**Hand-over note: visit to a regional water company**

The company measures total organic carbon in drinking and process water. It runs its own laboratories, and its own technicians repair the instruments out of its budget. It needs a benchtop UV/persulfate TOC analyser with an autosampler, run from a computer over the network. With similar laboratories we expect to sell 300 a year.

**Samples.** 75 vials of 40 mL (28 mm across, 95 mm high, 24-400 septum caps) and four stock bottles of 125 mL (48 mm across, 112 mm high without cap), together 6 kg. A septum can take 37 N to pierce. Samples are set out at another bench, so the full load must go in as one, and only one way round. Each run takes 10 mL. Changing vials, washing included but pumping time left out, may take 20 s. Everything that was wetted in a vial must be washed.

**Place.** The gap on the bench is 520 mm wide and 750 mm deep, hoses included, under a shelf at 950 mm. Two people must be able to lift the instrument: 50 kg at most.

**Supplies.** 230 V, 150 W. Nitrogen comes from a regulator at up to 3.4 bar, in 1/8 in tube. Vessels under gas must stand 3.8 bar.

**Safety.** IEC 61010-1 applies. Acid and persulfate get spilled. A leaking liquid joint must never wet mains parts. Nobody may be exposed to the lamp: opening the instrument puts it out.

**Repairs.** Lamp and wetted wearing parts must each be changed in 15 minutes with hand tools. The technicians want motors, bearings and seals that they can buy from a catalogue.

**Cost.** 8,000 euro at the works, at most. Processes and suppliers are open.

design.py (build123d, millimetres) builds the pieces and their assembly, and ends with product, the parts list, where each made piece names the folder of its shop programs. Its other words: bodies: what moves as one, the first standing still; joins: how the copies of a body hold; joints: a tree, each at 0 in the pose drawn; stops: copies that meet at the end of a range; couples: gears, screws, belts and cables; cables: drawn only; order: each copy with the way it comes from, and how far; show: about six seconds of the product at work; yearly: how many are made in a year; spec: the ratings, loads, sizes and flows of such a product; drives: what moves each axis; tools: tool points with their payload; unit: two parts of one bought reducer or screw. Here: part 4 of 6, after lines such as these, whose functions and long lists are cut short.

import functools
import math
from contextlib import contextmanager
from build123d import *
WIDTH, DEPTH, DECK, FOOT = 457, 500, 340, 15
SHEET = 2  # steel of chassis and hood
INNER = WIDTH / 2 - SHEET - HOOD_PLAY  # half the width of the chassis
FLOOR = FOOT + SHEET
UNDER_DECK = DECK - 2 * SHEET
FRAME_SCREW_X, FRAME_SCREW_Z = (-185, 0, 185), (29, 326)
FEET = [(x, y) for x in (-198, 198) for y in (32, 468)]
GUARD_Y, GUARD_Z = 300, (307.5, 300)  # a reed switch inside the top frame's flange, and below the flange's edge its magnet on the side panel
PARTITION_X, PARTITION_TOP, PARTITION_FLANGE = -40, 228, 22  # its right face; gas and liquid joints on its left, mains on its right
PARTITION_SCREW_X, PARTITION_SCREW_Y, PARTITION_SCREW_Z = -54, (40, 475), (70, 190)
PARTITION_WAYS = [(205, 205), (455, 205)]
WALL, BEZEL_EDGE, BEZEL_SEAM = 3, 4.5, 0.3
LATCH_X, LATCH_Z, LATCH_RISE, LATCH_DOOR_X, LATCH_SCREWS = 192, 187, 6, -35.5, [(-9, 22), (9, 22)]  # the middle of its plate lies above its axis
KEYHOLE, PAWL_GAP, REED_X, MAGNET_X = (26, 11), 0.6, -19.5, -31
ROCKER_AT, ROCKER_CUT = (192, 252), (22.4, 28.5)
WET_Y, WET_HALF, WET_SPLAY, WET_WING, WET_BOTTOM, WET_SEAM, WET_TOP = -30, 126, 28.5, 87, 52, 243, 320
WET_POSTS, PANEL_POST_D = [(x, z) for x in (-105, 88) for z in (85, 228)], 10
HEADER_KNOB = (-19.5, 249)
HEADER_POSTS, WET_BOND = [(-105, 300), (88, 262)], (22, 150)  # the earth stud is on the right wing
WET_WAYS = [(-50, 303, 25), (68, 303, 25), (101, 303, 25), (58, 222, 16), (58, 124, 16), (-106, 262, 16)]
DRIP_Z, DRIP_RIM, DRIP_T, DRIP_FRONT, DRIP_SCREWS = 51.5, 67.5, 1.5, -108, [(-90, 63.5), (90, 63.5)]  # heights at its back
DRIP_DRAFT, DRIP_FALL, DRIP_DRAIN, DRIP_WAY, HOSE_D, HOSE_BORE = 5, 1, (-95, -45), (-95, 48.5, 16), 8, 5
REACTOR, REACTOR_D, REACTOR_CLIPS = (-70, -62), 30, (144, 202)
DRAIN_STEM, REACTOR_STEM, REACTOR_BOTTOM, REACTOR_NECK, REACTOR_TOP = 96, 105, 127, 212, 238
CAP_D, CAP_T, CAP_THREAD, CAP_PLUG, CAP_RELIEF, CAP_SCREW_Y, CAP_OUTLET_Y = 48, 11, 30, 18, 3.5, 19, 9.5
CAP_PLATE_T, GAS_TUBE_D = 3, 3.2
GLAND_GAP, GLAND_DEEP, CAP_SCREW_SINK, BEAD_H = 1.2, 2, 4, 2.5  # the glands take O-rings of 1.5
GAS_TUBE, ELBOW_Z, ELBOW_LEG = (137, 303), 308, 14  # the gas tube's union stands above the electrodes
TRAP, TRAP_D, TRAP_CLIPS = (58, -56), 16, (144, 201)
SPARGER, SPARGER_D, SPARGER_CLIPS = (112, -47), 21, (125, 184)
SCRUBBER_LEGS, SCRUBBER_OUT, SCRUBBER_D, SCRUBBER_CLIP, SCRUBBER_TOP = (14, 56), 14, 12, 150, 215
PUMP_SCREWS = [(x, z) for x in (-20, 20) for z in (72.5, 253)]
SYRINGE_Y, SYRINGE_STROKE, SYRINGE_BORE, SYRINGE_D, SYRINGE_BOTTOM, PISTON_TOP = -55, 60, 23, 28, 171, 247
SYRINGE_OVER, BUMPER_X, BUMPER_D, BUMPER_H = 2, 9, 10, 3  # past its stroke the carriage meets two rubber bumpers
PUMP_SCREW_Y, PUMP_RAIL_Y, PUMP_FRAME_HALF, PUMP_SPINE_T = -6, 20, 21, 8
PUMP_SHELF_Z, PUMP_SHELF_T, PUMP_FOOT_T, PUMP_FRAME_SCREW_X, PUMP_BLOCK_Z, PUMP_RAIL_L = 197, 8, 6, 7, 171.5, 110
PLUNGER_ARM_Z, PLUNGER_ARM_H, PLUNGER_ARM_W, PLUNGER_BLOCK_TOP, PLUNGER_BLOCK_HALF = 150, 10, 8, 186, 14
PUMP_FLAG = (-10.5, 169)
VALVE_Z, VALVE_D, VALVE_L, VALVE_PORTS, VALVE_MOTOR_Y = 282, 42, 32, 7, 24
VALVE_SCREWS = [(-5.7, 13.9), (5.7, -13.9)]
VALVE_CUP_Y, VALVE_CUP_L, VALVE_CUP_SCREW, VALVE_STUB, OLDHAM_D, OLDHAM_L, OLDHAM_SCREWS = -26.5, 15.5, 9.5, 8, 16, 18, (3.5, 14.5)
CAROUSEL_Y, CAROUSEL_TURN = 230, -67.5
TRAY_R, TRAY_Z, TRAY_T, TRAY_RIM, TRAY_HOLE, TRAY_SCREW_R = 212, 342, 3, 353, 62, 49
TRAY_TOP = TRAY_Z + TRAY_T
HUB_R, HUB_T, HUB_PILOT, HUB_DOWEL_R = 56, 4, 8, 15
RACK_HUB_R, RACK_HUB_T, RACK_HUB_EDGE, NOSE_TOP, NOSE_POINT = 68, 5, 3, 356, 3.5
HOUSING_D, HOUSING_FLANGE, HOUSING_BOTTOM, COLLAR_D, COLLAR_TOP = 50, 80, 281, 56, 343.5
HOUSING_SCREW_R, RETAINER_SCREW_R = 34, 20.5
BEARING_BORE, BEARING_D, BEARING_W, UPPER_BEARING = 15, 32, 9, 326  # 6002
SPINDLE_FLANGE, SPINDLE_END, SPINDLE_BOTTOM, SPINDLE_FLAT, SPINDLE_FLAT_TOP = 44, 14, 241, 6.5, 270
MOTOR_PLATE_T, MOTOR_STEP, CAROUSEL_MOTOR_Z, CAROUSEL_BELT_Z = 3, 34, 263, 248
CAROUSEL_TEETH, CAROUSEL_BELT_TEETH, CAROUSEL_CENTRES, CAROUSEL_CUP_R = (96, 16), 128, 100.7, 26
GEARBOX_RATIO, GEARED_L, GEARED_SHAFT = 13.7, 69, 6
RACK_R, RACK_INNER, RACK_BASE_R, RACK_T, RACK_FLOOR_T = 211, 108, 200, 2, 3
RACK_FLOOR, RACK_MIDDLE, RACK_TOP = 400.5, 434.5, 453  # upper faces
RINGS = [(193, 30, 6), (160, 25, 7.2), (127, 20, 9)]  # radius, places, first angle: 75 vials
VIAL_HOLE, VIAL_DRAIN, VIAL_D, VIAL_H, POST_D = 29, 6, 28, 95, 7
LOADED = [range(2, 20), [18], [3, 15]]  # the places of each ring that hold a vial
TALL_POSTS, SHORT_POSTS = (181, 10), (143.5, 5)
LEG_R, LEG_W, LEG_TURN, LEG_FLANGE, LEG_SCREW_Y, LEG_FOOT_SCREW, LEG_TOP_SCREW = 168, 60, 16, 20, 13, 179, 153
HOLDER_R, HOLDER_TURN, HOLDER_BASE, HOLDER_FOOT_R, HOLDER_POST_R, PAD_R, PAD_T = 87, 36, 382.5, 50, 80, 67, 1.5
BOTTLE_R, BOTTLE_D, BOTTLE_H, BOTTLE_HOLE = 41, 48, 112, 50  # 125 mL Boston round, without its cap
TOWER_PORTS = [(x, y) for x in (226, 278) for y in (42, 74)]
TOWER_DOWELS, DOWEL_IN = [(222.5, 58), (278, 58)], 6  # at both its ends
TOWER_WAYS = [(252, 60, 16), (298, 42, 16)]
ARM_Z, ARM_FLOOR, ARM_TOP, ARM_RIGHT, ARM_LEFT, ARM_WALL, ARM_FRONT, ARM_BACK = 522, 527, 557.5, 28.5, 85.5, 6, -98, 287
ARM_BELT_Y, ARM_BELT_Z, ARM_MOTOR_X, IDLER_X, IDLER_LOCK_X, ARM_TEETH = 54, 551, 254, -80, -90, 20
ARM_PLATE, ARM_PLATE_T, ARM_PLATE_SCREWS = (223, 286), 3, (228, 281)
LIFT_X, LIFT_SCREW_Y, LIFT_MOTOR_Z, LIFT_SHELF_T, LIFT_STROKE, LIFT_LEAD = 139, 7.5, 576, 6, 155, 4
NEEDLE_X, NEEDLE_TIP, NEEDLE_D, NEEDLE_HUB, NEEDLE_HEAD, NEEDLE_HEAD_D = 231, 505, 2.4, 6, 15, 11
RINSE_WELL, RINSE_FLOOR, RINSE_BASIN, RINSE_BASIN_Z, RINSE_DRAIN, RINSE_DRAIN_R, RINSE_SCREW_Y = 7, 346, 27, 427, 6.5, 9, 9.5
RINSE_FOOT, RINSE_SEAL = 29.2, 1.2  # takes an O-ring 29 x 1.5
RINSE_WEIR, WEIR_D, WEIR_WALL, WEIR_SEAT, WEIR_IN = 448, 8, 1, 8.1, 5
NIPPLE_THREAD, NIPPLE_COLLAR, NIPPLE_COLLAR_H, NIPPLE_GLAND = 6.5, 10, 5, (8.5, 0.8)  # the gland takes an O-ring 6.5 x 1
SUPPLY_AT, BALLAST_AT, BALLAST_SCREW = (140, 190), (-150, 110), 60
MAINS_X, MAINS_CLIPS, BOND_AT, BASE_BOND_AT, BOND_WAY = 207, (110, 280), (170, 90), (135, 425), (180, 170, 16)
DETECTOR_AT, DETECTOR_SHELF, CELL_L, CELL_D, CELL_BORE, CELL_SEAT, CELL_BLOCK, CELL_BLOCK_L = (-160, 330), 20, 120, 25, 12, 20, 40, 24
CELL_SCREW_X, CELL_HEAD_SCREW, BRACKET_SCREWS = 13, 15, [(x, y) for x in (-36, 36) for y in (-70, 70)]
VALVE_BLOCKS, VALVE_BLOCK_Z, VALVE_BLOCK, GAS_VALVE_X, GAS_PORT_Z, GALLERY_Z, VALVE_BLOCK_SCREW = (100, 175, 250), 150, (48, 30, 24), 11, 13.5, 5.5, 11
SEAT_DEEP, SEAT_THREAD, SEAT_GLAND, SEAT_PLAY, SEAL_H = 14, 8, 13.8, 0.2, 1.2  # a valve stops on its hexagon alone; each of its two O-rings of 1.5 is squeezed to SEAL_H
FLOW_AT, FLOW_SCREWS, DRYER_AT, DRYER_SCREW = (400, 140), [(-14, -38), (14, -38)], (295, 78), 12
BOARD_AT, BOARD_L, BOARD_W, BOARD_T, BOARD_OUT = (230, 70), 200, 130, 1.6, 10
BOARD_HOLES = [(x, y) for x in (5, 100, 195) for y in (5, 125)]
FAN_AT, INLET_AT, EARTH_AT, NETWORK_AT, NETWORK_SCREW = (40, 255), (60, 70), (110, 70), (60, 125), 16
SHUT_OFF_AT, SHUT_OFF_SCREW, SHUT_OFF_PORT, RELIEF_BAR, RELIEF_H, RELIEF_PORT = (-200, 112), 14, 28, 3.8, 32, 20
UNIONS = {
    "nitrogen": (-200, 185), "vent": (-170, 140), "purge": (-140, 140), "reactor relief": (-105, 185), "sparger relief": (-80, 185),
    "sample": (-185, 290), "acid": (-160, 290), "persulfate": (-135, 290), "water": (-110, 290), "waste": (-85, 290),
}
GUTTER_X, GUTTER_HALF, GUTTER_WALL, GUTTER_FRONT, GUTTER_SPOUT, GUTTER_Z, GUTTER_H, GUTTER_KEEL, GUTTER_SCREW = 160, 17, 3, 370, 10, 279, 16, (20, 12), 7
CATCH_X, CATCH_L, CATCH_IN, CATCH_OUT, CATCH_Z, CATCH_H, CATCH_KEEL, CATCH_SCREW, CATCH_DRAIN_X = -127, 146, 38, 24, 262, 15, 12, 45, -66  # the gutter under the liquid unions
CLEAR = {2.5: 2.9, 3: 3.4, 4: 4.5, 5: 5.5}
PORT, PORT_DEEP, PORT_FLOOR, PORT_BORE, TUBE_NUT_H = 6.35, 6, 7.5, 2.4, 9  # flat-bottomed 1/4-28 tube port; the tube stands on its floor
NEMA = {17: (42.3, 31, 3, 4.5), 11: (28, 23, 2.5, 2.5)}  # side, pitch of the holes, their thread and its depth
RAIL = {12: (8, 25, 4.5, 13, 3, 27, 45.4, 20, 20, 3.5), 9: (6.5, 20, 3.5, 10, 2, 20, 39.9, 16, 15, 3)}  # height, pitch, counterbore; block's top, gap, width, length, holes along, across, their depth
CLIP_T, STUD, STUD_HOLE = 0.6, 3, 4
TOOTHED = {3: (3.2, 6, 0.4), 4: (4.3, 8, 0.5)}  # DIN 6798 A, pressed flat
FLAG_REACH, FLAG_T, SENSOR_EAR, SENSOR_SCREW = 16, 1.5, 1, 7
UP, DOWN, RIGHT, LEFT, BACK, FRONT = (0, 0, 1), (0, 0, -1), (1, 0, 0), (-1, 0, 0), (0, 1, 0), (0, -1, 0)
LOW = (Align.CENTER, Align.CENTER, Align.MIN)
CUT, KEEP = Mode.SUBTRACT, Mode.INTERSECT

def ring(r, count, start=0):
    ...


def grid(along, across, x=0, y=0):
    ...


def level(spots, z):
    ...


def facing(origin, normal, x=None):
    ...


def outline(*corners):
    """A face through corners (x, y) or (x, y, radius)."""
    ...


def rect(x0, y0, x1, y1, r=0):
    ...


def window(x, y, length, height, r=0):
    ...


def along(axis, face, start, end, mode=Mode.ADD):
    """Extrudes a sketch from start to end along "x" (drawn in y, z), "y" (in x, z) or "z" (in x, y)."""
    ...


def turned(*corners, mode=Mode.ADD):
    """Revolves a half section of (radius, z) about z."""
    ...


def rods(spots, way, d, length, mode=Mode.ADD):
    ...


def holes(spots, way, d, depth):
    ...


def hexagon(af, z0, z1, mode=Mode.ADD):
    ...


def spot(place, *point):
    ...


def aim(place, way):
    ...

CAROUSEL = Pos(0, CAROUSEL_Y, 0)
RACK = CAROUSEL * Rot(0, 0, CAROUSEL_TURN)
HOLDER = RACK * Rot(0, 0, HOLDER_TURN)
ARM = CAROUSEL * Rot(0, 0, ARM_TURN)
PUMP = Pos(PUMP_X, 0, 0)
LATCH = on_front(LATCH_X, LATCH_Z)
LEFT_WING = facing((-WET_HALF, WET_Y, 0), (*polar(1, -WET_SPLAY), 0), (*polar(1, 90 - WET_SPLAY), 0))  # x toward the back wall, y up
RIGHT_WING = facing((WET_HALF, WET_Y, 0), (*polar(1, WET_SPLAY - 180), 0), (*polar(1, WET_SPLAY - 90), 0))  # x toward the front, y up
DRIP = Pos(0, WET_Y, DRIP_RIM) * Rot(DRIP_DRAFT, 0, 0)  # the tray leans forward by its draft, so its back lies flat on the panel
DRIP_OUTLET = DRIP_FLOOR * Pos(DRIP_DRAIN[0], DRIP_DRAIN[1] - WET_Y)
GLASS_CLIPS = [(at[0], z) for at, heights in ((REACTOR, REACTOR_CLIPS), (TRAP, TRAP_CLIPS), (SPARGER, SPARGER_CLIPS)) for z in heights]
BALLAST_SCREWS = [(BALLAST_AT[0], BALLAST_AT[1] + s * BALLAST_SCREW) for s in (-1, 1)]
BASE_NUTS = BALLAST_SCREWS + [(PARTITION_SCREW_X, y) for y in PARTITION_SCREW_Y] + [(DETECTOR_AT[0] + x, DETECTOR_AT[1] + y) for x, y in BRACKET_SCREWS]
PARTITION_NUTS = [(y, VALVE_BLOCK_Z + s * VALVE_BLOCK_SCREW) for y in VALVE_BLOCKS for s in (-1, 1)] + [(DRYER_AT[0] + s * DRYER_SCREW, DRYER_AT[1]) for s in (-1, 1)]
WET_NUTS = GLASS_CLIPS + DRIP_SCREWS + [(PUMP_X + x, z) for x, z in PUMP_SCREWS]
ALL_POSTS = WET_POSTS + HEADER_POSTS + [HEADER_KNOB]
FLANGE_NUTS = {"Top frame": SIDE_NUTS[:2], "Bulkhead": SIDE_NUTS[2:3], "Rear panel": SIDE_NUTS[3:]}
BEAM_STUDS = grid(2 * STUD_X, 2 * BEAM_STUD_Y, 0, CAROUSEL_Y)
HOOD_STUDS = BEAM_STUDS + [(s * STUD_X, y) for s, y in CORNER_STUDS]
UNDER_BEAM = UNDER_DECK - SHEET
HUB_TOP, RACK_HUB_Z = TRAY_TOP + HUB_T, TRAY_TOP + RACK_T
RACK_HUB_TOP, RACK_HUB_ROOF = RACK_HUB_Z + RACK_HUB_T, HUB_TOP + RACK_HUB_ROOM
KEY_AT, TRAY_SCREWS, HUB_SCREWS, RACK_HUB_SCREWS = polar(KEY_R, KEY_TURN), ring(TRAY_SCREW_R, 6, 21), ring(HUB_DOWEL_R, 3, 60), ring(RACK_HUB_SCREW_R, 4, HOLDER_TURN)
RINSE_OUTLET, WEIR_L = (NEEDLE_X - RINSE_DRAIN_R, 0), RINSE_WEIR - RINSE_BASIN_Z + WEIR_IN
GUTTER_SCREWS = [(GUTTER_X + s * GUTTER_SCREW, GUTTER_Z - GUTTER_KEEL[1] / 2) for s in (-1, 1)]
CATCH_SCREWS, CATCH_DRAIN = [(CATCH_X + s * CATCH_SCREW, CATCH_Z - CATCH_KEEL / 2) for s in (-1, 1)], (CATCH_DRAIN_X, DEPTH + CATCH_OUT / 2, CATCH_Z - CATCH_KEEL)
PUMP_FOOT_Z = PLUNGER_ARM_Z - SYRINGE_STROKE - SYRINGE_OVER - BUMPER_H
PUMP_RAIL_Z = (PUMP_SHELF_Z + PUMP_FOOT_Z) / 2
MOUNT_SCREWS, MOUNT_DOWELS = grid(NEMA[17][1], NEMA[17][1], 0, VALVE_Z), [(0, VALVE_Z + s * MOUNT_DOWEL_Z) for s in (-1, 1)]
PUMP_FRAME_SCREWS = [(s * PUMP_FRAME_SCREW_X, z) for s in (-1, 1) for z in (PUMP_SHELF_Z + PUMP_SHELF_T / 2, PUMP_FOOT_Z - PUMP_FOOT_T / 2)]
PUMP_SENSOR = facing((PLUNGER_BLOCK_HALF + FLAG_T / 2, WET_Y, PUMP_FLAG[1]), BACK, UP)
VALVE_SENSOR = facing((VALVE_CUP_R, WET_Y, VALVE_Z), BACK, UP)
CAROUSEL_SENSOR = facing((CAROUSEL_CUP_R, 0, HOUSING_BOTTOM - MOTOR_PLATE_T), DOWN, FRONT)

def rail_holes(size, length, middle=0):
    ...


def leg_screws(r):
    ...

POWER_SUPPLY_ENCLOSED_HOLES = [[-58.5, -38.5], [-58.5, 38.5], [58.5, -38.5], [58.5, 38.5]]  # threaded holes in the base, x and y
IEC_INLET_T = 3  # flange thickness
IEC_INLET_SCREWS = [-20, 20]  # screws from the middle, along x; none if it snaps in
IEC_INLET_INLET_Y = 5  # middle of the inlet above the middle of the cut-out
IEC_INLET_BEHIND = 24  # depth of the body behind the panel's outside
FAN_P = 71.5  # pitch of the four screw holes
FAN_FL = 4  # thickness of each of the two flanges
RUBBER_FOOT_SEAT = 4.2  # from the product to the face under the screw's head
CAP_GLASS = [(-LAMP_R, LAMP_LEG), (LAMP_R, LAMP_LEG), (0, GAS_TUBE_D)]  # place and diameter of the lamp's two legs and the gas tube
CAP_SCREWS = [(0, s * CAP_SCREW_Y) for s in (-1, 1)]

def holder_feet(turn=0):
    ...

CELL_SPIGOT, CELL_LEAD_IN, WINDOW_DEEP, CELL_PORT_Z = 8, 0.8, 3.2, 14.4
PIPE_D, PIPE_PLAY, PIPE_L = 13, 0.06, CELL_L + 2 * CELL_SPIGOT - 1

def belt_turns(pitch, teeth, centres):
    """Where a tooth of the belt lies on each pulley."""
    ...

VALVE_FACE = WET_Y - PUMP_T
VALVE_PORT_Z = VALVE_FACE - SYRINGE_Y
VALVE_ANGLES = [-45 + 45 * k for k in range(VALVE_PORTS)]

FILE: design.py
def make_slim_union(glass, d):
    with BuildPart() as union:
        turned((0, -7), (d / 2, -7, 0.8), (d / 2, 1), (d / 2 - 1, 1), (d / 2 - 1, 5), (d / 2, 5), (d / 2, 13, 0.8), (0, 13))
        holes([(0, 0, 0)], DOWN, glass, 7)
        holes([(0, 0, 0)], UP, 2.4, 13)
        holes([(0, 0, 13)], DOWN, 3.3, 9)
    return union.part


def make_gas_elbow():
    with BuildPart() as elbow:
        Box(8, 8, 8)
        for way in (DOWN, RIGHT):
            rods([(0, 0, 0)], way, 7, ELBOW_LEG)
            extrude(facing(Vector(way) * ELBOW_LEG, way, BACK) * outline(*ring(9.5 / math.sqrt(3), 6)), 8, dir=-Vector(way))
        for way, seat in ((DOWN, GAS_TUBE_D), (RIGHT, 3.3)):
            holes([Vector(way) * -1.2], way, PORT_BORE, ELBOW_LEG)
            holes([Vector(way) * ELBOW_LEG], -Vector(way), seat, ELBOW_LEG + GAS_TUBE[1] - ELBOW_Z)
    return elbow.part


def make_purge_tee():  # its stem goes into the flow controller's inlet
    with BuildPart() as tee:
        Box(10, 10, 10)
        rods([(0, 0, 0)], RIGHT, 3.3, 16)
        holes([(0, 0, 0)], RIGHT, 2, 16)
        for way in (UP, FRONT):
            rods([(0, 0, 0)], way, 9, 16)
        for way in (UP, FRONT):
            holes([(0, 0, 0)], way, 3.3, 16)
    return tee.part


TRAP_STEM, SPARGER_STEM, SCRUBBER_STEM, TRAP_ARM = 262, 256, SCRUBBER_TOP - 29, 17
GAS_ELBOW = Pos(0, 0, ELBOW_Z) * Rot(0, 0, 55)  # its outlet faces the left grommet
PURGE_TEE = Pos(-62, -38, 14)
SPARGER_ARM = facing((0, 0, 222), (-0.5, 0, math.sqrt(0.75)), BACK)


def make_mist_trap():
    r = TRAP_D / 2
    with BuildPart() as trap:
        turned((0, 87), (r, 87, 7), (r, 240), (PORT / 2, 250), (PORT / 2, TRAP_STEM + 11), (0, TRAP_STEM + 11))
        rods([(0, 0, z) for x, z, _ in WET_WAYS[3:5]], BACK, 6, TRAP_ARM)
        turned((0, 89), (r - 1.5, 89, 5.5), (r - 1.5, 239), (1.6, 249), (1.6, TRAP_STEM + 11), (0, TRAP_STEM + 11), mode=CUT)
        holes([(0, 0, z) for x, z, _ in WET_WAYS[3:5]], BACK, 3.3, TRAP_ARM)
    return trap.part


def make_sparger():
    r = SPARGER_D / 2
    with BuildPart() as glass:
        turned((0, DRAIN_STEM), (PORT / 2, DRAIN_STEM), (PORT / 2, 108), (r, 119), (r, 232), (PORT / 2, 246), (PORT / 2, SPARGER_STEM + 11), (0, SPARGER_STEM + 11))
        rods([SPARGER_ARM.position], aim(SPARGER_ARM, UP), PORT, 43)
        turned((0, DRAIN_STEM), (1.6, DRAIN_STEM), (1.6, 109), (r - 1.5, 120), (r - 1.5, 231), (1.6, 245), (1.6, SPARGER_STEM + 11), (0, SPARGER_STEM + 11), mode=CUT)
        holes([SPARGER_ARM.position], aim(SPARGER_ARM, UP), 3.3, 43)
        turned((0.8, 116), (2, 116), (2, 248), (0.8, 248))  # its dip tube
    return glass.part


def make_scrubber():  # a U-tube packed with copper and tin
    r, low = (SCRUBBER_LEGS[1] - SCRUBBER_LEGS[0]) / 2, 134
    with BuildPart() as tube:
        for d, mode in ((SCRUBBER_D, Mode.ADD), (SCRUBBER_D - 3, CUT)):
            with BuildSketch(Plane.XZ.offset(-low)) as bore:
                with Locations((r, 0)):
                    Circle(d / 2)
            revolve(bore.sketch, Axis((0, low, 0), DOWN), 180, mode=mode)
            rods([(s * r, low, 0) for s in (-1, 1)], BACK, d, SCRUBBER_STEM - low - 3 * (mode == CUT), mode)
        rods([(s * r, SCRUBBER_STEM, 0) for s in (-1, 1)], BACK, PORT, 11)
        holes([(s * r, low, 0) for s in (-1, 1)], BACK, 3.3, 80)
    return tube.part


def make_gas_valve():  # its poppet, between the bore in its nose and the cross hole, is not drawn
    nose, groove = SEAT_PLAY - SEAT_DEEP, SEAL_H - SEAT_DEEP
    with BuildPart() as valve:
        turned((0, nose), (1.8, nose), (1.8, groove), (3.7, groove), (3.7, nose), (4.25, nose), (4.25, groove + 0.8), (3, groove + 0.8), (3, -SEAT_THREAD), (5, -SEAT_THREAD), (5, 0), (0, 0))
        hexagon(16, 0, 5)
        turned((0, 5), (9.5, 5), (9.5, 32, 1), (0, 32))
        holes([(0, 0, nose)], UP, 1.6, 4)
        holes([(0, -3, GAS_PORT_Z - VALVE_BLOCK[2])], BACK, 1.6, 6)
    return valve.part


def make_relief_valve():  # the line runs straight through it; its poppet opens to the side port, and is not drawn
    with BuildPart() as valve:
        rods([(0, 0, 1)], DOWN, PORT, PORT_DEEP + 0.4)
        rods([(0, 0, 0)], DOWN, 5, PORT_FLOOR)
        hexagon(13, 1, RELIEF_H - 6)
        rods([(0, 0, RELIEF_H - 6)], UP, 9, 6)
        rods([(0, 0, RELIEF_PORT)], RIGHT, 9, 11.5)
        holes([(0, 0, RELIEF_H)], DOWN, PORT_BORE, RELIEF_H + PORT_FLOOR)
        holes([(0, 0, RELIEF_H)], DOWN, 3.3, 8)
        holes([(11.5, 0, RELIEF_PORT)], LEFT, 3.3, 7)
    return valve.part


def make_shut_off_valve():
    with BuildPart() as valve:
        along("z", window(0, 0, 20, 2 * SHUT_OFF_SCREW + 8, 4), 0, 5)
        rods([(0, 0, 5)], UP, 19, SHUT_OFF_PORT - 12)
        along("z", window(0, 0, 20, 20, 2), SHUT_OFF_PORT - 7, SHUT_OFF_PORT + 7)
        rods([(0, -18, SHUT_OFF_PORT)], BACK, 10, 36)
        holes([(0, -18, SHUT_OFF_PORT)], BACK, 3.3, 36)
        holes([(0, s * SHUT_OFF_SCREW, 0) for s in (-1, 1)], UP, 3, 5)
    return valve.part


def make_flow_controller():
    with BuildPart() as unit:
        along("z", rect(-38, -50, 38, -26, 1), 0, 28)
        along("z", rect(-36, -26, 36, 50, 2), 1, 27)
        along("y", window(0, 14, 30, 10, 2), 50, 56)  # D-sub 9
        rods([(-54, -38, 14)], RIGHT, 12, 108)
        holes([(-54, -38, 14)], RIGHT, 3.3, 108)
        holes(level(FLOW_SCREWS, 0), UP, 4, 7)
    return unit.part


DRYER_PORTS = [(-30, 8), (-20, 8), (20, 8), (30, 8)]


def make_dryer():  # an ionomer tube in a purged sleeve, coiled on a plate
    with BuildPart() as dryer:
        along("z", window(0, 0, 84, 84, 6), 0, 2)
        turned((30, 2), (37, 2), (37, 8, 2.9), (35.5, 8.5), (37, 9, 1), (37, 15, 3), (30, 15, 3))
        for x in (-25, 25):
            along("z", rect(x - 10, 20, x + 10, 42, 1), 2, 16)
        holes([(x, 42, z) for x, z in DRYER_PORTS], FRONT, 3.3, 8)
        holes([(s * DRYER_SCREW, 0, 0) for s in (-1, 1)], UP, CLEAR[3], 2)
    return dryer.part


def make_detector_head(length):
    with BuildPart() as head:
        along("z", window(0, 0, CELL_BLOCK - 2, 30, 3), 0, 4)
        rods([(0, 0, 0)], UP, 22, length)
        holes([(0, 0, 0)], UP, CELL_BORE, 6)
        holes([(s * CELL_HEAD_SCREW, 0, 0) for s in (-1, 1)], UP, CLEAR[3], 4)
    return head.part


def make_window():
    with BuildPart() as pane:
        Cylinder(CELL_SEAT / 2 - 0.2, 2, align=LOW)
    return pane.part


def make_ballast():
    with BuildPart() as ballast:
        along("z", window(0, 0, 44, 2 * BALLAST_SCREW + 14, 3), 0, 2)
        along("y", rect(-22, 1, 22, 30, 0.9), 10 - BALLAST_SCREW, BALLAST_SCREW - 10)
        holes([(0, s * BALLAST_SCREW, 0) for s in (-1, 1)], UP, CLEAR[3], 2)
    return ballast.part


def make_network_module():
    with BuildPart() as module:
        along("z", window(0, 0, 2 * NETWORK_SCREW + 10, 22, 2), 0, 34)
        along("z", window(0, 0, 16, 14, 1), -SHEET, 0)
        along("z", window(0, 0, 11.9, 8), -SHEET, 12, CUT)  # RJ45
        holes([(s * NETWORK_SCREW, 0, 0) for s in (-1, 1)], UP, 3, 6)
    return module.part


def make_ring_terminal():
    with BuildPart() as terminal:
        rods([(0, 0, 0)], UP, 8, 0.8)
        along("z", rect(-2, -9, 2, 0), 0, 0.8)
        rods([(0, -8, 2.2)], FRONT, 4.2, 9)
        holes([(0, 0, 0)], UP, 4.3, 0.8)
    return terminal.part


def make_vial():  # 40 mL, neck 24-400
    r = VIAL_D / 2
    with BuildPart() as vial:
        turned((0, 0), (r, 0, 2), (r, 78, 2), (12, 81), (12, VIAL_H - 2), (9, VIAL_H - 2), (9, 80), (r - 1.2, 77), (r - 1.2, 1.5), (0, 1.5))
    return vial.part


def screw_cap(d, neck, high):
    with BuildPart() as cap:  # its septum, which the needle pierces, is drawn with a hole
        turned((neck / 2, 4 - high), (d / 2, 4 - high), (d / 2, 4, 1.2), (6.5, 4), (6.5, 3), (NEEDLE_D / 2 + 0.2, 3), (NEEDLE_D / 2 + 0.2, 0), (neck / 2, 0))
    return cap.part


def make_bottle():  # 125 mL Boston round
    r = BOTTLE_D / 2
    with BuildPart() as bottle:
        turned((0, 0), (r, 0, 4), (r, 85, 20), (9.5, 96, 3), (9.5, 99), (11.5, 100), (11.5, 102), (10, 103), (10, BOTTLE_H), (7.5, BOTTLE_H), (7.5, 94.5), (r - 2, 84, 18), (r - 2, 3, 2), (0, 3))
    return bottle.part


# ======== Where each copy goes, in the order of assembly ========

PLACES, BODIES, JOINS, STEPS, SCREWS = {}, {"frame": []}, [], [[]], {}
STANDARD = {"Cap": "ISO4762", "Button": "ISO7380", "Flat": "ISO10642", "Set": "ISO4026"}


def listed(vector):
    return [round(v, 4) for v in Vector(vector)]


class Bench:
    """Fits pieces in one frame of reference, on one body."""

    def __init__(self, frame=Location(), body="frame"):
        self.frame, self.body = frame, body

    def on(self, body):
        return Bench(self.frame, body)

    def at(self, place):
        return Bench(self.frame * place, self.body)

    def copy(self, piece, place=Location()):
        PLACES.setdefault(piece, []).append(self.frame * place)
        name = f"{piece}-{len(PLACES[piece])}"
        BODIES.setdefault(self.body, []).append(name)
        return name

    def step(self, names, way, travel, **how):
        STEPS[-1].append({"put": names, "from": listed(aim(self.frame, way)), "travel": travel, **how})
        return names

    def fit(self, piece, places=Location(), way=UP, travel=40, **how):
        names = self.step([self.copy(piece, p) for p in (places if isinstance(places, list) else [places])], way, travel, **how)
        return names if isinstance(places, list) else names[0]

    def unit(self, pieces, place=Location(), way=UP, travel=40, **how):
        """The parts of one bought unit, each with its body."""
        return self.step([self.on(body or self.body).copy(piece, place) for piece, body in pieces.items()], way, travel, **how)

    def screws(self, kind, d, length, spots, way, **how):
        """Their heads bear at the spots and face that way."""
        piece = f"{kind} screw M{d}x{length}"
        SCREWS[piece] = (STANDARD[kind], d, length)
        return self.fit(piece, [facing(p, way) for p in spots], way, length + 2, **how)

    def bonded(self, d, length, spots, way):
        """Button screws on toothed washers, which earth what they hold."""
        self.fit(f"Toothed washer M{d}", [facing(p, way) for p in spots], way, 5)
        self.screws("Button", d, length, [Vector(p) + Vector(way) * TOOTHED[d][2] for p in spots], way)

    def earth_stud(self, length, turns):
        """The coat is masked round it. Each terminal lies under a nut of its own."""
        self.screws("Button", 4, length, [(0, 0, -SHEET)], DOWN)
        for k, turn in enumerate(turns):
            self.fit("Earth terminal", Pos(0, 0, 4 * k) * Rot(0, 0, turn), travel=12)
            self.fit("Nut M4", Pos(0, 0, 4 * k + 0.8), UP, 12)

    def into(self, host, piece, spots, way, join="press", travel=12):
        names = self.fit(piece, [facing(p, way) for p in spots], way, travel)
        JOINS.extend([name, host, join] for name in names)
        return names

    def studs(self, host, spots, way):
        """Pressed in flush at the spots before the coat, they point that way."""
        JOINS.extend([name, host, "press"] for name in self.fit("Stud M3x10", [facing(p, way) for p in spots], -Vector(way), 12))

    def nuts(self, washer, thick, spots, way, **how):
        self.fit(washer, [facing(p, way) for p in spots], way, 8, **how)
        self.fit("Nut M3", [facing(Vector(p) + Vector(way) * thick, way) for p in spots], way, 8, **how)

    def nipple(self, at):
        """Screwed up into a port, with its O-ring."""
        self.fit("O-ring 6.5x1", facing(Vector(at) - Vector(UP) * NIPPLE_GLAND[1] / 2, DOWN), DOWN, 8)
        self.fit("Hose nipple", facing(at, DOWN), DOWN, 10)

    def band(self, piece, place):
        name = self.copy(piece, place)
        STEPS[-1].append({"put": [name], "in_place": "wound"})
        return name

    def sensor(self, place, screw):
        self.fit("Home switch", place, aim(place, UP), 12)
        self.screws("Button", 3, screw, [spot(place, SENSOR_SCREW, 0, SENSOR_EAR)], aim(place, UP))

    def rail(self, name, size, length, place, at, body, screw):
        bench = self.at(place)
        block = bench.step([bench.copy(f"{name} rail"), bench.on(body).copy(f"{name} block", Pos(at, 0, 0))], UP, 45)[1]
        seats, reach = [(x, 0, RAIL[size][0] - RAIL[size][2]) for x in rail_holes(size, length)], RAIL[size][6] / 2 + 3
        bench.screws(*screw, [p for p in seats if abs(p[0] - at) >= reach], UP)
        bench.screws(*screw, [p for p in seats if abs(p[0] - at) < reach], UP, aside={block: listed(aim(bench.frame, (-2 * reach, 0, 0)))})

    def path(self, *moves):
        return [listed(aim(self.frame, way)) for way in moves]

    @contextmanager
    def group(self, name, way, travel, **how):
        STEPS.append([])
        yield
        steps = STEPS.pop()
        STEPS[-1].append({"group": name, "steps": steps})
        self.step(["@" + name], way, travel, **how)


def grommets(bench, host, ways, y):
    for d in (25, 16):
        if spots := [(x, y, z) for x, z, hole in ways if hole == d]:
            bench.into(host, f"Grommet {d}", spots, FRONT, "snap")


def with_flange_nuts(bench, piece):
    host = bench.fit(piece)
    for way in (LEFT, RIGHT):
        bench.into(host, "Clinch nut M3", [(way[0] * (SHEET - INNER), y, z) for y, z in FLANGE_NUTS[piece]], way)
    return host


def gas_side(y, z):
    """On the partition's left face: x toward the front, y up."""
    return facing((PARTITION_X - SHEET, y, z), LEFT, FRONT)


BOARD = facing((PARTITION_X + BOARD_OUT, *BOARD_AT), RIGHT, BACK)
SUPPLY = Pos(*SUPPLY_AT, FLOOR) * Rot(0, 0, 90)
INLET = facing((INLET_AT[0], DEPTH, INLET_AT[1]), BACK, LEFT)
EARTH_STUD, BOND_STUD = facing((EARTH_AT[0], DEPTH - SHEET, EARTH_AT[1]), FRONT, RIGHT), facing((BOND_AT[0], SHEET, BOND_AT[1]), BACK, LEFT)
BASE_STUD, WET_STUD = Pos(*BASE_BOND_AT, FLOOR), RIGHT_WING * facing((*WET_BOND, -SHEET), DOWN, RIGHT)
INLET_TABS = [(x, IEC_INLET_INLET_Y + y) for x, y in ((-7, -2), (7, -2), (0, 2))]
SHUT_OFF = facing((SHUT_OFF_AT[0], DEPTH - SHEET, SHUT_OFF_AT[1]), FRONT, RIGHT)
REED = LATCH * facing((REED_X, LATCH_RISE, -WALL), DOWN, BACK)
SIDE_REEDS = [facing((s * (INNER - SHEET), GUARD_Y, GUARD_Z[0]), (-s, 0, 0), FRONT) for s in (-1, 1)]
CELL = Pos(*DETECTOR_AT, FLOOR + DETECTOR_SHELF + CELL_BLOCK / 2)
CELL_ENDS = [CELL * facing((0, -CELL_L / 2, 0), FRONT, RIGHT), CELL * facing((0, CELL_L / 2, 0), BACK, LEFT)]
CELL_HEADS = {"Infrared source": 24, "Infrared sensor": 36}
VALVE = facing((0, VALVE_FACE, VALVE_Z), FRONT, RIGHT)
VALVE_MOTOR = facing((0, VALVE_MOTOR_Y, VALVE_Z), FRONT, RIGHT)
PUMP_MOTOR = facing((0, PUMP_SCREW_Y, PUMP_SHELF_Z + PUMP_SHELF_T), DOWN, RIGHT)
CAROUSEL_MOTOR = facing((0, CAROUSEL_CENTRES, CAROUSEL_MOTOR_Z), DOWN, FRONT)
ARM_MOTOR = facing((ARM_MOTOR_X, ARM_BELT_Y, ARM_TOP + ARM_PLATE_T), DOWN, FRONT)
LIFT_MOTOR = Pos(LIFT_X, LIFT_SCREW_Y, LIFT_MOTOR_Z) * Rot(0, 0, 90)
CAROUSEL_TURNS, ARM_TURNS = belt_turns(3, CAROUSEL_TEETH, CAROUSEL_CENTRES), belt_turns(2, (ARM_TEETH,) * 2, ARM_MOTOR_X - IDLER_X)

def fit_chassis():
    shop = Bench()
    base = shop.fit("Base pan")
    for y, way in ((2 * SHEET, BACK), (DEPTH - 2 * SHEET, FRONT)):
        shop.into(base, "Clinch nut M4", [(x, y, FRAME_SCREW_Z[0]) for x in FRAME_SCREW_X], way)
    shop.into(base, "Clinch nut M5", level(FEET, FLOOR), UP)
    shop.into(base, "Clinch nut M3", level(BASE_NUTS, FOOT), DOWN)
    shop.into(base, "Mains clip", [(MAINS_X, y, FLOOR) for y in MAINS_CLIPS], UP, "glue")
    shop.at(BASE_STUD).earth_stud(12, (0, -90))
    for at in FEET:
        shop.unit({"Foot": None, "Foot washer": None}, Pos(*at, FOOT), DOWN, 20)
    shop.screws("Button", 5, 10, level(FEET, FOOT - RUBBER_FOOT_SEAT), DOWN)
    shop.unit({"Power supply": None, "Terminal cover": None}, SUPPLY)
    shop.fit("Washer M3", [SUPPLY * Pos(x, y, -SHEET - 0.5) for x, y in POWER_SUPPLY_ENCLOSED_HOLES], DOWN, 5)
    shop.screws("Button", 3, 4, [spot(SUPPLY, x, y, -SHEET - 0.5) for x, y in POWER_SUPPLY_ENCLOSED_HOLES], DOWN)
    shop.fit("Lamp ballast", Pos(*BALLAST_AT, FLOOR))
    shop.screws("Button", 3, 6, level(BALLAST_SCREWS, FLOOR + 2), UP)
    with shop.group("detector", UP, 90):
        cell = shop.fit("Detector cell", CELL * Rot(90, 0, 0))
        JOINS.append([shop.fit("Light pipe", CELL * Rot(90, 0, 0), FRONT, PIPE_L + 5), cell, "glue"])
        for end, head in zip(CELL_ENDS, CELL_HEADS):
            bench = shop.at(end)
            bench.fit("O-ring 17x1.5", Pos(0, 0, 4), UP, 8)
            bench.fit("Cell block", travel=12)
            bench.fit("O-ring 17x1.5", Pos(0, 0, CELL_BLOCK_L - WINDOW_DEEP + 0.6), UP, 8)
            bench.fit("Sapphire window", Pos(0, 0, CELL_BLOCK_L - 2), UP, 8)
            bench.fit(head, Pos(0, 0, CELL_BLOCK_L), UP, 10)
            bench.screws("Cap", 3, 10, [(s * CELL_HEAD_SCREW, 0, CELL_BLOCK_L + 4) for s in (-1, 1)], UP)
            bench.fit("Tube nut", facing((0, CELL_BLOCK / 2, CELL_PORT_Z), BACK), BACK, 10)
        bench = shop.at(Pos(*DETECTOR_AT, FLOOR))
        bench.fit("Detector bracket", way=DOWN)
        bench.screws("Button", 4, 8, level(grid(2 * CELL_SCREW_X, CELL_L + CELL_BLOCK_L), DETECTOR_SHELF - SHEET), DOWN)
    bench.screws("Button", 3, 6, level(BRACKET_SCREWS, SHEET), UP)
    with shop.group("partition", UP, 230):
        wall = shop.fit("Partition")
        shop.into(wall, "Board standoff", [spot(BOARD, x, y, -BOARD_OUT - SHEET) for x, y in BOARD_HOLES], RIGHT, travel=14)
        shop.into(wall, "Clinch nut M3", [(PARTITION_X, y, z) for y, z in PARTITION_NUTS], RIGHT)
        for y, way in ((2 * SHEET, BACK), (DEPTH - 2 * SHEET, FRONT)):
            shop.into(wall, "Clinch nut M3", [(PARTITION_SCREW_X, y, z) for z in PARTITION_SCREW_Z], way)
        shop.into(wall, "Grommet 25", [(PARTITION_X, y, z) for y, z in PARTITION_WAYS], RIGHT, "snap")
        for y in VALVE_BLOCKS:
            bench = shop.at(gas_side(y, VALVE_BLOCK_Z))
            bench.fit("Valve block")
            bench.fit("Washer M3", [Pos(0, s * VALVE_BLOCK_SCREW, VALVE_BLOCK[2]) for s in (-1, 1)], UP, 5)
            bench.screws("Cap", 3, 30, [(0, s * VALVE_BLOCK_SCREW, VALVE_BLOCK[2] + 0.5) for s in (-1, 1)], UP)
            for seal, deep in (("O-ring 4x1.5", SEAT_DEEP), ("O-ring 10x1.5", SEAL_H)):
                bench.fit(seal, [Pos(s * GAS_VALVE_X, 0, VALVE_BLOCK[2] - deep + SEAL_H / 2) for s in (-1, 1)], UP, 18)
            bench.fit("Gas valve", [Pos(s * GAS_VALVE_X, 0, VALVE_BLOCK[2]) for s in (-1, 1)], UP, 18)
            bench.fit("Relief valve" if y == VALVE_BLOCKS[1] else "Tube nut", [facing((s * GAS_VALVE_X, VALVE_BLOCK[1] / 2, GAS_PORT_Z), BACK, UP) for s in (-1, 1)], BACK, 10)
            bench.fit("Tube nut", facing((VALVE_BLOCK[0] / 2, 0, GALLERY_Z), RIGHT), RIGHT, 10)
        bench = shop.at(gas_side(*FLOW_AT))
        controller = bench.fit("Flow controller")
        JOINS.append([bench.fit("Purge tee", PURGE_TEE, LEFT, 12), controller, "crimp"])  # a compression nut and ferrule
        bench.screws("Button", 4, 8, level(FLOW_SCREWS, -SHEET), DOWN)
        bench = shop.at(gas_side(*DRYER_AT))
        bench.fit("Permeation dryer")
        bench.screws("Button", 3, 6, [(s * DRYER_SCREW, 0, 2) for s in (-1, 1)], UP)
        shop.fit("Controller board", BOARD, RIGHT)
        shop.at(BOARD).screws("Button", 3, 6, level(BOARD_HOLES, BOARD_T), UP)
    shop.screws("Button", 3, 6, [(PARTITION_SCREW_X, y, FLOOR + SHEET) for y in PARTITION_SCREW_Y], UP)
    with shop.group("rear panel", BACK, 60):
        rear = with_flange_nuts(shop, "Rear panel")
        shop.into(rear, "Clinch nut M3", [(INLET_AT[0] + x, DEPTH - SHEET, INLET_AT[1]) for x in IEC_INLET_SCREWS], FRONT)
        shop.into(rear, "Grommet 16", [(DRIP_WAY[0], DEPTH, DRIP_WAY[1])], BACK, "snap")
        inlet = shop.fit("Mains inlet", INLET, BACK)
        shop.at(INLET).screws("Flat", 3, 8, [(x, 0, IEC_INLET_T + 0.15) for x in IEC_INLET_SCREWS], UP)
        JOINS.extend([name, inlet, "press"] for name in shop.at(INLET).fit("Receptacle 4.8", [facing((*p, -IEC_INLET_BEHIND), DOWN, BACK) for p in INLET_TABS], DOWN, 12))
        bench = shop.at(facing((FAN_AT[0], DEPTH - SHEET, FAN_AT[1]), FRONT, RIGHT))
        bench.unit({"Fan": None, "Fan rotor": None})
        bench.screws("Button", 4, 10, level(grid(FAN_P, FAN_P), -SHEET), DOWN)
        for x, y in grid(FAN_P, FAN_P):
            bench.fit("Nut M4", Pos(x, y, FAN_FL), UP, 6, path=bench.path((0, 0, 6), (x / 2, y / 2, 0)))
        bench = shop.at(facing((NETWORK_AT[0], DEPTH - SHEET, NETWORK_AT[1]), FRONT, RIGHT))
        bench.fit("Network module")
        bench.screws("Button", 3, 6, [(s * NETWORK_SCREW, 0, -SHEET) for s in (-1, 1)], DOWN)
        shop.at(EARTH_STUD).earth_stud(12, (0, -90))
        shop.fit("Nitrogen valve", SHUT_OFF, FRONT)
        shop.at(SHUT_OFF).screws("Button", 3, 6, [(0, s * SHUT_OFF_SCREW, -SHEET) for s in (-1, 1)], DOWN)
        shop.fit("Drain gutter", Pos(GUTTER_X, 0, 0), FRONT, 20)
        shop.screws("Button", 4, 12, [(x, DEPTH, z) for x, z in GUTTER_SCREWS], BACK)
        for name, (x, z) in UNIONS.items():
            shop.fit("Fine bulkhead union" if name == "sample" else "Bulkhead union", facing((x, DEPTH, z), BACK), BACK, 20)
        shop.fit("Union nut", [facing((x, DEPTH - SHEET, z), FRONT) for x, z in UNIONS.values()], FRONT, 18)
        shop.fit("Union gutter", way=BACK, travel=CATCH_IN + 5)
        shop.screws("Button", 4, 12, [(x, DEPTH - SHEET, z) for x, z in CATCH_SCREWS], FRONT)
        shop.nipple(CATCH_DRAIN)
    with shop.group("bulkhead", FRONT, 60):
        grommets(shop, with_flange_nuts(shop, "Bulkhead"), WET_WAYS + [(*ROCKER_AT, 25), BOND_WAY, DRIP_WAY], 0)
        shop.at(BOND_STUD).earth_stud(12, (0, 180))
    for y, way in ((0, FRONT), (DEPTH, BACK)):
        shop.bonded(4, 8, [(x, y, FRAME_SCREW_Z[0]) for x in FRAME_SCREW_X], way)
        shop.bonded(3, 6, [(PARTITION_SCREW_X, y, z) for z in PARTITION_SCREW_Z], way)
    bead = shop.copy("Partition seal")
    STEPS[-1].append({"put": [bead], "in_place": "poured"})
    JOINS.extend([bead, host, "glue"] for host in (base, wall))


def fit_pump():
    pump = Bench(PUMP)
    plunger, valve = pump.on("plunger"), pump.on("valve")
    with pump.group("pump", FRONT, 130):
        pump.fit("Pump spine")
        pump.rail("Pump", 12, PUMP_RAIL_L, facing((0, PUMP_RAIL_Y, PUMP_RAIL_Z), FRONT, UP), PUMP_BLOCK_Z - PUMP_RAIL_Z, "plunger", ("Cap", 3, 8))
        plunger.fit("Plunger carriage", way=FRONT)
        plunger.screws("Cap", 3, 25, [(x, PUMP_SCREW_Y - 9, z) for x, z in grid(RAIL[12][8], RAIL[12][7], 0, PUMP_BLOCK_Z)], FRONT)
        plunger.fit("Pump nut", Pos(0, PUMP_SCREW_Y, PLUNGER_BLOCK_TOP), UP, 14)
        plunger.screws("Button", 3, 8, [(x, PUMP_SCREW_Y + y, PLUNGER_BLOCK_TOP + 3.5) for x, y in ring(8, 2, 90)], UP)
        plunger.fit("Home flag", facing((PLUNGER_BLOCK_HALF, *PUMP_FLAG), RIGHT, FRONT), RIGHT, 10)
        plunger.screws("Button", 3, 5, [(PLUNGER_BLOCK_HALF + FLAG_T, *PUMP_FLAG)], RIGHT)
        with pump.group("pump motor", UP, 110):
            pump.fit("Pump shelf", Pos(0, 0, PUMP_SHELF_Z))
            pump.unit({"Pump motor": None, "Pump lead screw": "pump screw"}, PUMP_MOTOR, UP, 110)
            pump.screws("Cap", 3, 8, level(grid(NEMA[17][1], NEMA[17][1], 0, PUMP_SCREW_Y), PUMP_SHELF_Z + 3.5), DOWN)
        with pump.group("pump foot", DOWN, 10):
            foot = pump.fit("Pump foot", Pos(0, 0, PUMP_FOOT_Z - PUMP_FOOT_T))
            JOINS.extend([name, foot, "glue"] for name in pump.fit("Bumper", [facing((s * BUMPER_X, PUMP_SCREW_Y, PUMP_FOOT_Z), DOWN) for s in (-1, 1)], UP, 10))
        pump.screws("Cap", 3, 14, [(x, PUMP_RAIL_Y + PUMP_SPINE_T, z) for x, z in PUMP_FRAME_SCREWS], BACK)
        with pump.group("pump plate", FRONT, 60):
            pump.into(pump.fit("Pump plate"), "Dowel 3x10", [(x, VALVE_FACE, z) for x, z in MOUNT_DOWELS], BACK)
            pump.sensor(PUMP_SENSOR, 6)
            pump.sensor(VALVE_SENSOR, 6)
        pump.screws("Cap", 3, 8, [(x, VALVE_FACE + 3.2, z) for x, z in PUMP_FRAME_SCREWS], FRONT)
        cup = facing((0, VALVE_CUP_Y, VALVE_Z), BACK, RIGHT)
        oldham = cup * Pos(0, 0, VALVE_CUP_L + 0.5)
        pump.fit("Valve mount", way=BACK, travel=15)
        with pump.group("valve motor", BACK, 60):
            pump.unit({"Stepper 17x48": None, "Rotor 17x48": "valve"}, VALVE_MOTOR, BACK, 30)
            valve.fit("Oldham coupling", oldham, FRONT, 12)
            valve.fit("Valve coupling", cup, FRONT, 12)
            valve.screws("Set", 3, 5, [spot(oldham, 7, 0, z) for z in OLDHAM_SCREWS], RIGHT)
        pump.screws("Cap", 3, 60, [(x, VALVE_FACE + 4, z) for x, z in MOUNT_SCREWS], FRONT)
        with pump.group("valve and syringe", FRONT, 40):
            pump.unit({"Selector valve": None, "Valve rotor": "valve"}, VALVE, FRONT, 30)
            pump.unit({"Syringe barrel": None, "Syringe ends": None, "Syringe plunger": "plunger"}, Pos(0, SYRINGE_Y, 0), DOWN, 8)
        pump.at(VALVE).screws("Cap", 3, 35, level(VALVE_SCREWS, VALVE_L), UP)
        valve.screws("Set", 3, 5, [spot(cup, 7, 0, VALVE_CUP_SCREW)], RIGHT)
        for angle in VALVE_ANGLES:
            pump.at(VALVE * Rot(0, 0, angle)).fit("Tube nut" if angle else "Fine tube nut", facing((VALVE_D / 2, 0, VALVE_PORT_Z), RIGHT), RIGHT, 10)
    pump.screws("Button", 3, 10, [(x, VALVE_FACE, z) for x, z in PUMP_SCREWS], FRONT)
    plunger.fit("Plunger screw", facing((0, SYRINGE_Y, PLUNGER_ARM_Z), DOWN), DOWN, 18)


def unions(bench, host, places, piece="Tube union"):
    for place in places:
        JOINS.append([bench.fit(piece, place, aim(place, UP), 14), host, "crimp"])  # a nut squeezes a ferrule on the glass, and comes off again


def fit_wet_bay():
    shop, clips = Bench(), {}
    with shop.group("wet panel", FRONT, 40):
        panel = shop.fit("Wet panel")
        shop.into(panel, "Clinch nut M3", [(x, WET_Y + SHEET, z) for x, z in WET_NUTS if z < WET_SEAM], BACK)
        shop.at(LEFT_WING).into(panel, "Clinch nut M3", [(-s, SCRUBBER_CLIP, -SHEET) for s in SCRUBBER_LEGS], DOWN)
        grommets(shop, panel, [way for way in WET_WAYS if way[1] < WET_SEAM], WET_Y)
        shop.at(WET_STUD).earth_stud(8, (0,))
        for name, at, heights in (("Well", REACTOR, REACTOR_CLIPS[:1]), ("Reactor", REACTOR, REACTOR_CLIPS[1:]), ("Trap", TRAP, TRAP_CLIPS), ("Sparger", SPARGER, SPARGER_CLIPS)):
            clips[name] = shop.fit(f"{name} clip", [facing((at[0], WET_Y, z), FRONT, RIGHT) for z in heights], FRONT, 10)
        shop.screws("Button", 3, 5, [(x, WET_Y - CLIP_T, z) for x, z in GLASS_CLIPS], FRONT)
        wing = shop.at(LEFT_WING)
        clips["Scrubber"] = wing.fit("Scrubber clip", [Pos(-s, SCRUBBER_CLIP, 0) for s in SCRUBBER_LEGS], UP, 10)
        wing.screws("Button", 3, 5, [(-s, SCRUBBER_CLIP, CLIP_T) for s in SCRUBBER_LEGS], UP)
        shop.fit("Panel post", [facing((x, WET_Y + SHEET, z), BACK) for x, z in WET_POSTS], BACK, 10)
        shop.bonded(4, 8, [(x, WET_Y, z) for x, z in WET_POSTS], FRONT)
        with shop.group("drip tray", FRONT, 90):
            tray = shop.fit("Drip tray", DRIP)
            JOINS.append([shop.fit("Drain elbow", DRIP_OUTLET, DOWN, 15), tray, "weld"])  # by hot gas, PP to PP
        shop.fit("Washer M3", [facing((x, WET_Y - DRIP_T, z), FRONT) for x, z in DRIP_SCREWS], FRONT, 5)
        shop.screws("Button", 3, 6, [(x, WET_Y - DRIP_T - 0.5, z) for x, z in DRIP_SCREWS], FRONT)
    with shop.group("wet header", FRONT, 40):
        header = shop.fit("Wet header")
        shop.into(header, "Clinch nut M3", [(x, WET_Y + SHEET, z) for x, z in WET_NUTS if z > WET_SEAM], BACK)
        grommets(shop, header, [way for way in WET_WAYS if way[1] > WET_SEAM], WET_Y)
        shop.fit("Panel post", [facing((x, WET_Y + SHEET, z), BACK) for x, z in HEADER_POSTS + [HEADER_KNOB]], BACK, 10)
        shop.bonded(4, 8, [(x, WET_Y, z) for x, z in HEADER_POSTS], FRONT)
        shop.fit("Header screw", facing((HEADER_KNOB[0], WET_Y, HEADER_KNOB[1]), FRONT), FRONT, 10)
    shop.bonded(4, 8, [(x, SHEET, z) for x, z in ALL_POSTS], BACK)
    fit_pump()
    bench, top = Bench(Pos(*REACTOR, 0)), REACTOR_TOP + CAP_T
    with bench.group("reactor", FRONT, 90):
        cap = bench.fit("Reactor cap", Pos(0, 0, REACTOR_TOP))
        seals = [bench.fit(f"O-ring {d:.0f}x1.5", Pos(x, 0, top - GLAND_DEEP / 2), UP, 8) for x, d in CAP_GLASS]
        bench.fit("Cap plate", Pos(0, 0, top), UP, 10)
        bench.screws("Cap", 3, 10, level(CAP_SCREWS, REACTOR_TOP + CAP_SCREW_SINK), DOWN)
        tube = bench.fit("Gas tube", way=DOWN, travel=90)
        lamp = bench.unit({"UV lamp": None, "Lamp electrodes": None}, way=DOWN, travel=180)[0]
        JOINS.extend([name, seal, "press"] for name, seal in zip((lamp, lamp, tube), seals))  # the squeezed O-rings grip them
        bench.fit("Tube nut", Pos(0, CAP_OUTLET_Y, top), UP, 10)
        unions(bench, tube, [GAS_ELBOW], "Gas tube union")
        JOINS.append([bench.fit("O-ring 26x2", Pos(0, 0, REACTOR_TOP - CAP_RELIEF / 2), DOWN, 120), cap, "press"])  # it is stretched into its groove
        vessel = bench.fit("Reactor vessel", way=DOWN, travel=120)
        unions(bench, vessel, [facing((0, 0, REACTOR_STEM + 11), DOWN)])
    glass = {"Well": vessel, "Reactor": vessel}
    bench = Bench(Pos(*TRAP, 0))
    with bench.group("trap", FRONT, 90):
        glass["Trap"] = bench.fit("Mist trap")
        unions(bench, glass["Trap"], [Pos(0, 0, TRAP_STEM)])
        unions(bench, glass["Trap"], [facing((0, TRAP_ARM, z), BACK) for _, z, _ in WET_WAYS[3:5]], "Trap union")
    bench = Bench(Pos(*SPARGER, 0))
    with bench.group("sparger", FRONT, 90):
        glass["Sparger"] = bench.fit("Sparger")
        unions(bench, glass["Sparger"], [Pos(0, 0, SPARGER_STEM), SPARGER_ARM * Pos(0, 0, 32), facing((0, 0, DRAIN_STEM + 11), DOWN)])
    with wing.group("scrubber", UP, 18):
        glass["Scrubber"] = wing.fit("Scrubber", Pos(-sum(SCRUBBER_LEGS) / 2, 0, SCRUBBER_OUT))
        unions(wing, glass["Scrubber"], [facing((-s, SCRUBBER_STEM, SCRUBBER_OUT), BACK) for s in SCRUBBER_LEGS])
    JOINS.extend([glass[name], clip, "clamp"] for name in glass for clip in clips[name])


def fit_deck():
    shop, fixed, arm = Bench(), Bench(CAROUSEL), Bench(ARM)
    turning, low = fixed.on("carousel"), CAROUSEL_MOTOR_Z - MOTOR_PLATE_T
    with shop.group("deck", UP, 340):
        frame = with_flange_nuts(shop, "Top frame")
        for place in SIDE_REEDS:
            JOINS.append([shop.fit("Door switch", place, aim(place, UP), 10), frame, "glue"])
        for y, way in ((2 * SHEET, BACK), (DEPTH - 2 * SHEET, FRONT)):
            shop.into(frame, "Clinch nut M4", [(x, y, FRAME_SCREW_Z[1]) for x in FRAME_SCREW_X], way)
        shop.fit("Deck beam", way=DOWN)
        with fixed.group("carousel drive", DOWN, 70):
            fixed.fit("Bearing housing")
            upper = fixed.unit({"Bearing outer": None, "Bearing inner": "carousel"}, Pos(0, 0, UPPER_BEARING), DOWN, 60)
            spindle = turning.fit("Spindle", travel=110)
            fixed.fit("Bearing spacer", Pos(0, 0, HOUSING_BOTTOM + BEARING_W), DOWN, 90)
            lower = fixed.unit({"Bearing outer": None, "Bearing inner": "carousel"}, Pos(0, 0, HOUSING_BOTTOM), DOWN, 55)
            JOINS.extend([bearing[1], spindle, "press"] for bearing in (upper, lower))
            JOINS.append([turning.fit("Circlip", Pos(0, 0, HOUSING_BOTTOM - 1), DOWN, 45), spindle, "snap"])
            fixed.fit("Motor plate", way=DOWN, travel=45)
            fixed.screws("Button", 3, 8, level(ring(RETAINER_SCREW_R, 4, 45), HOUSING_BOTTOM - MOTOR_PLATE_T), DOWN)
            fixed.sensor(CAROUSEL_SENSOR, 4)
            cup = facing((0, 0, HOUSING_BOTTOM - MOTOR_PLATE_T - 3.5), DOWN, LEFT)
            turning.fit("Carousel cup", cup, DOWN)
            turning.screws("Set", 3, 5, [spot(cup, SPINDLE_FLAT + 5, 0, 9.7)], LEFT)
            turning.fit("Carousel pulley", Pos(0, 0, CAROUSEL_BELT_Z) * Rot(0, 0, 180), DOWN, 25)
            turning.screws("Set", 4, 8, [(-SPINDLE_FLAT - 8, 0, CAROUSEL_BELT_Z + 8.9)], LEFT)
            fixed.unit({"Geared stepper": None, "Geared shaft": "carousel rotor"}, CAROUSEL_MOTOR, UP, 30)
            fixed.screws("Button", 3, 6, level(grid(NEMA[17][1], NEMA[17][1], 0, CAROUSEL_CENTRES), low), DOWN)
            pinion = fixed.on("carousel rotor")
            pinion.fit("Carousel pinion", Pos(0, CAROUSEL_CENTRES, CAROUSEL_BELT_Z) * Rot(0, 0, -90), DOWN, 25)
            pinion.screws("Set", 3, 6, [(0, CAROUSEL_CENTRES - GEARED_SHAFT / 2 - 5.5, CAROUSEL_BELT_Z + 8.9)], FRONT)
            fixed.band("Carousel belt", Pos(0, 0, CAROUSEL_BELT_Z) * Rot(0, 0, 90))
        with shop.group("hood", UP, 120):
            hood = shop.fit("Hood")
            shop.studs(hood, level(HOOD_STUDS, DECK), DOWN)
            arm.into(hood, "Grommet 16", [(x, y, DECK) for x, y, _ in TOWER_WAYS], UP, "snap")
        fixed.screws("Flat", 3, 12, level(ring(HOUSING_SCREW_R, 6), DECK), UP)
        shop.nuts("Toothed washer M3", TOOTHED[3][2], [(*p, UNDER_BEAM if p in BEAM_STUDS else UNDER_DECK) for p in HOOD_STUDS], DOWN)
        with arm.group("tower", UP, 40):
            tower = arm.fit("Tower", Pos(0, 0, DECK))
            for z, way in ((DECK + DOWEL_IN, DOWN), (ARM_Z - DOWEL_IN, UP)):
                arm.into(tower, "Dowel 3x10", level(TOWER_DOWELS, z), way)
        arm.screws("Cap", 5, 16, level(TOWER_PORTS, UNDER_DECK), DOWN)
        with arm.group("rinse station", UP, 40):
            station = arm.fit("Rinse station", Pos(NEEDLE_X, 0, DECK))
            arm.into(station, "Weir tube", [(NEEDLE_X, 0, RINSE_WEIR - WEIR_L)], UP, "glue")
            arm.into(station, "O-ring 29x1.5", [(NEEDLE_X, 0, DECK + RINSE_SEAL / 2)], DOWN)  # it is stretched over the foot
            arm.nipple((*RINSE_OUTLET, DECK))
        arm.screws("Button", 3, 10, [(NEEDLE_X, s * RINSE_SCREW_Y, UNDER_DECK) for s in (-1, 1)], DOWN)
    for y, way in ((0, FRONT), (DEPTH, BACK)):
        shop.bonded(4, 8, [(x, y, FRAME_SCREW_Z[1]) for x in FRAME_SCREW_X], way)


def fit_tray():
    table = Bench(RACK, "carousel")
    table.into("Spindle-1", "Dowel 3x10", [(HUB_DOWEL_R, 0, TRAY_TOP - 6)], UP)
    with table.group("tray", UP, 30):
        table.into(table.fit("Hub plate", Pos(0, 0, TRAY_TOP)), "Key pin", [(*KEY_AT, HUB_TOP)], UP)
        table.fit("Tray", way=DOWN)
        table.screws("Flat", 3, 6, level(TRAY_SCREWS, TRAY_Z), DOWN)
    table.screws("Flat", 4, 10, level(HUB_SCREWS, HUB_TOP), UP)


def fit_rack():
    """It is loaded on the bench, slid in under the arm and set down over the spindle's nose and the key pin."""
    shop, rack, holder, lift = Bench(), Bench(RACK, "carousel"), Bench(HOLDER, "carousel"), NOSE_TOP - TRAY_TOP + 2
    with shop.group("rack", UP, lift, path=shop.path((0, 0, lift), (0, -2 * CAROUSEL_Y, 0))):
        floor, posts = rack.fit("Rack floor", Pos(0, 0, RACK_FLOOR - RACK_FLOOR_T)), ring(*TALL_POSTS) + ring(*SHORT_POSTS)
        rack.fit("Rack post", [Pos(*p, RACK_FLOOR) for p in posts], UP, 10)
        rack.screws("Button", 3, 8, level(posts, RACK_FLOOR - RACK_FLOOR_T), DOWN)
        rack.fit("Rack middle", Pos(0, 0, RACK_MIDDLE - RACK_T), UP, 10)
        rack.screws("Flat", 3, 8, level(ring(*SHORT_POSTS), RACK_MIDDLE), UP)
        rack.fit("Rack spacer", [Pos(*p, RACK_MIDDLE) for p in ring(*TALL_POSTS)], UP, 10)
        rack.fit("Rack top", Pos(0, 0, RACK_TOP - RACK_T), UP, 10)
        rack.screws("Flat", 3, 25, level(ring(*TALL_POSTS), RACK_TOP), UP)
        rack.fit("Rack leg", [Rot(0, 0, LEG_TURN + 120 * k) for k in range(3)], DOWN, 10)
        rack.screws("Button", 3, 5, level(leg_screws(LEG_TOP_SCREW), RACK_FLOOR - RACK_FLOOR_T - RACK_T), DOWN)
        JOINS.append([rack.fit("Rack base", Pos(0, 0, TRAY_TOP), DOWN, 10), "Tray-1", "rests"])
        rack.screws("Flat", 3, 8, level(leg_screws(LEG_FOOT_SCREW), TRAY_TOP), DOWN)
        for k in range(3):
            leg = rack.at(Rot(0, 0, LEG_TURN + 120 * k))
            leg.fit("Dome nut M3", [Pos(LEG_FOOT_SCREW, s * LEG_SCREW_Y, TRAY_TOP + 2 * RACK_T) for s in (-1, 1)], UP, 8, path=leg.path((0, 0, 8), (50, 0, 0)))
        with holder.group("bottle holder", UP, 120):
            plate = holder.fit("Holder base", Pos(0, 0, HOLDER_BASE - RACK_T))
            holder.fit("Holder foot", [Pos(*p, RACK_HUB_TOP) for p in holder_feet()], DOWN, 10)
            holder.screws("Flat", 3, 8, level(holder_feet(), HOLDER_BASE), UP)
            pad = holder.into(plate, "Holder pad", [(0, 0, HOLDER_BASE)], UP, "glue")[0]
            holder.fit("Holder post", [Pos(*p, HOLDER_BASE) for p in ring(HOLDER_POST_R, 4)], UP, 10)
            holder.screws("Button", 3, 8, level(ring(HOLDER_POST_R, 4), HOLDER_BASE - RACK_T), DOWN)
            holder.fit("Holder top", Pos(0, 0, RACK_MIDDLE - RACK_T), UP, 10)
            holder.screws("Flat", 3, 8, level(ring(HOLDER_POST_R, 4), RACK_MIDDLE), UP)
            rack.fit("Rack hub", way=DOWN, travel=10)
            holder.screws("Flat", 3, 8, level(holder_feet(), RACK_HUB_ROOF), DOWN)
        rack.screws("Flat", 3, 6, level(RACK_HUB_SCREWS, TRAY_TOP), DOWN)
        holder.into(pad, "Bottle", level(ring(BOTTLE_R, 4), HOLDER_BASE + PAD_T), UP, "rests", 70)
        holder.fit("Bottle cap", [Pos(*p, HOLDER_BASE + PAD_T + BOTTLE_H) for p in ring(BOTTLE_R, 4)], UP, 14)
        vials = [ring(*row)[k] for row, places in zip(RINGS, LOADED) for k in places]
        rack.into(floor, "Vial", level(vials, RACK_FLOOR), UP, "rests", 60)
        rack.fit("Vial cap", [Pos(*p, RACK_FLOOR + VIAL_H - 2) for p in vials], UP, 14)
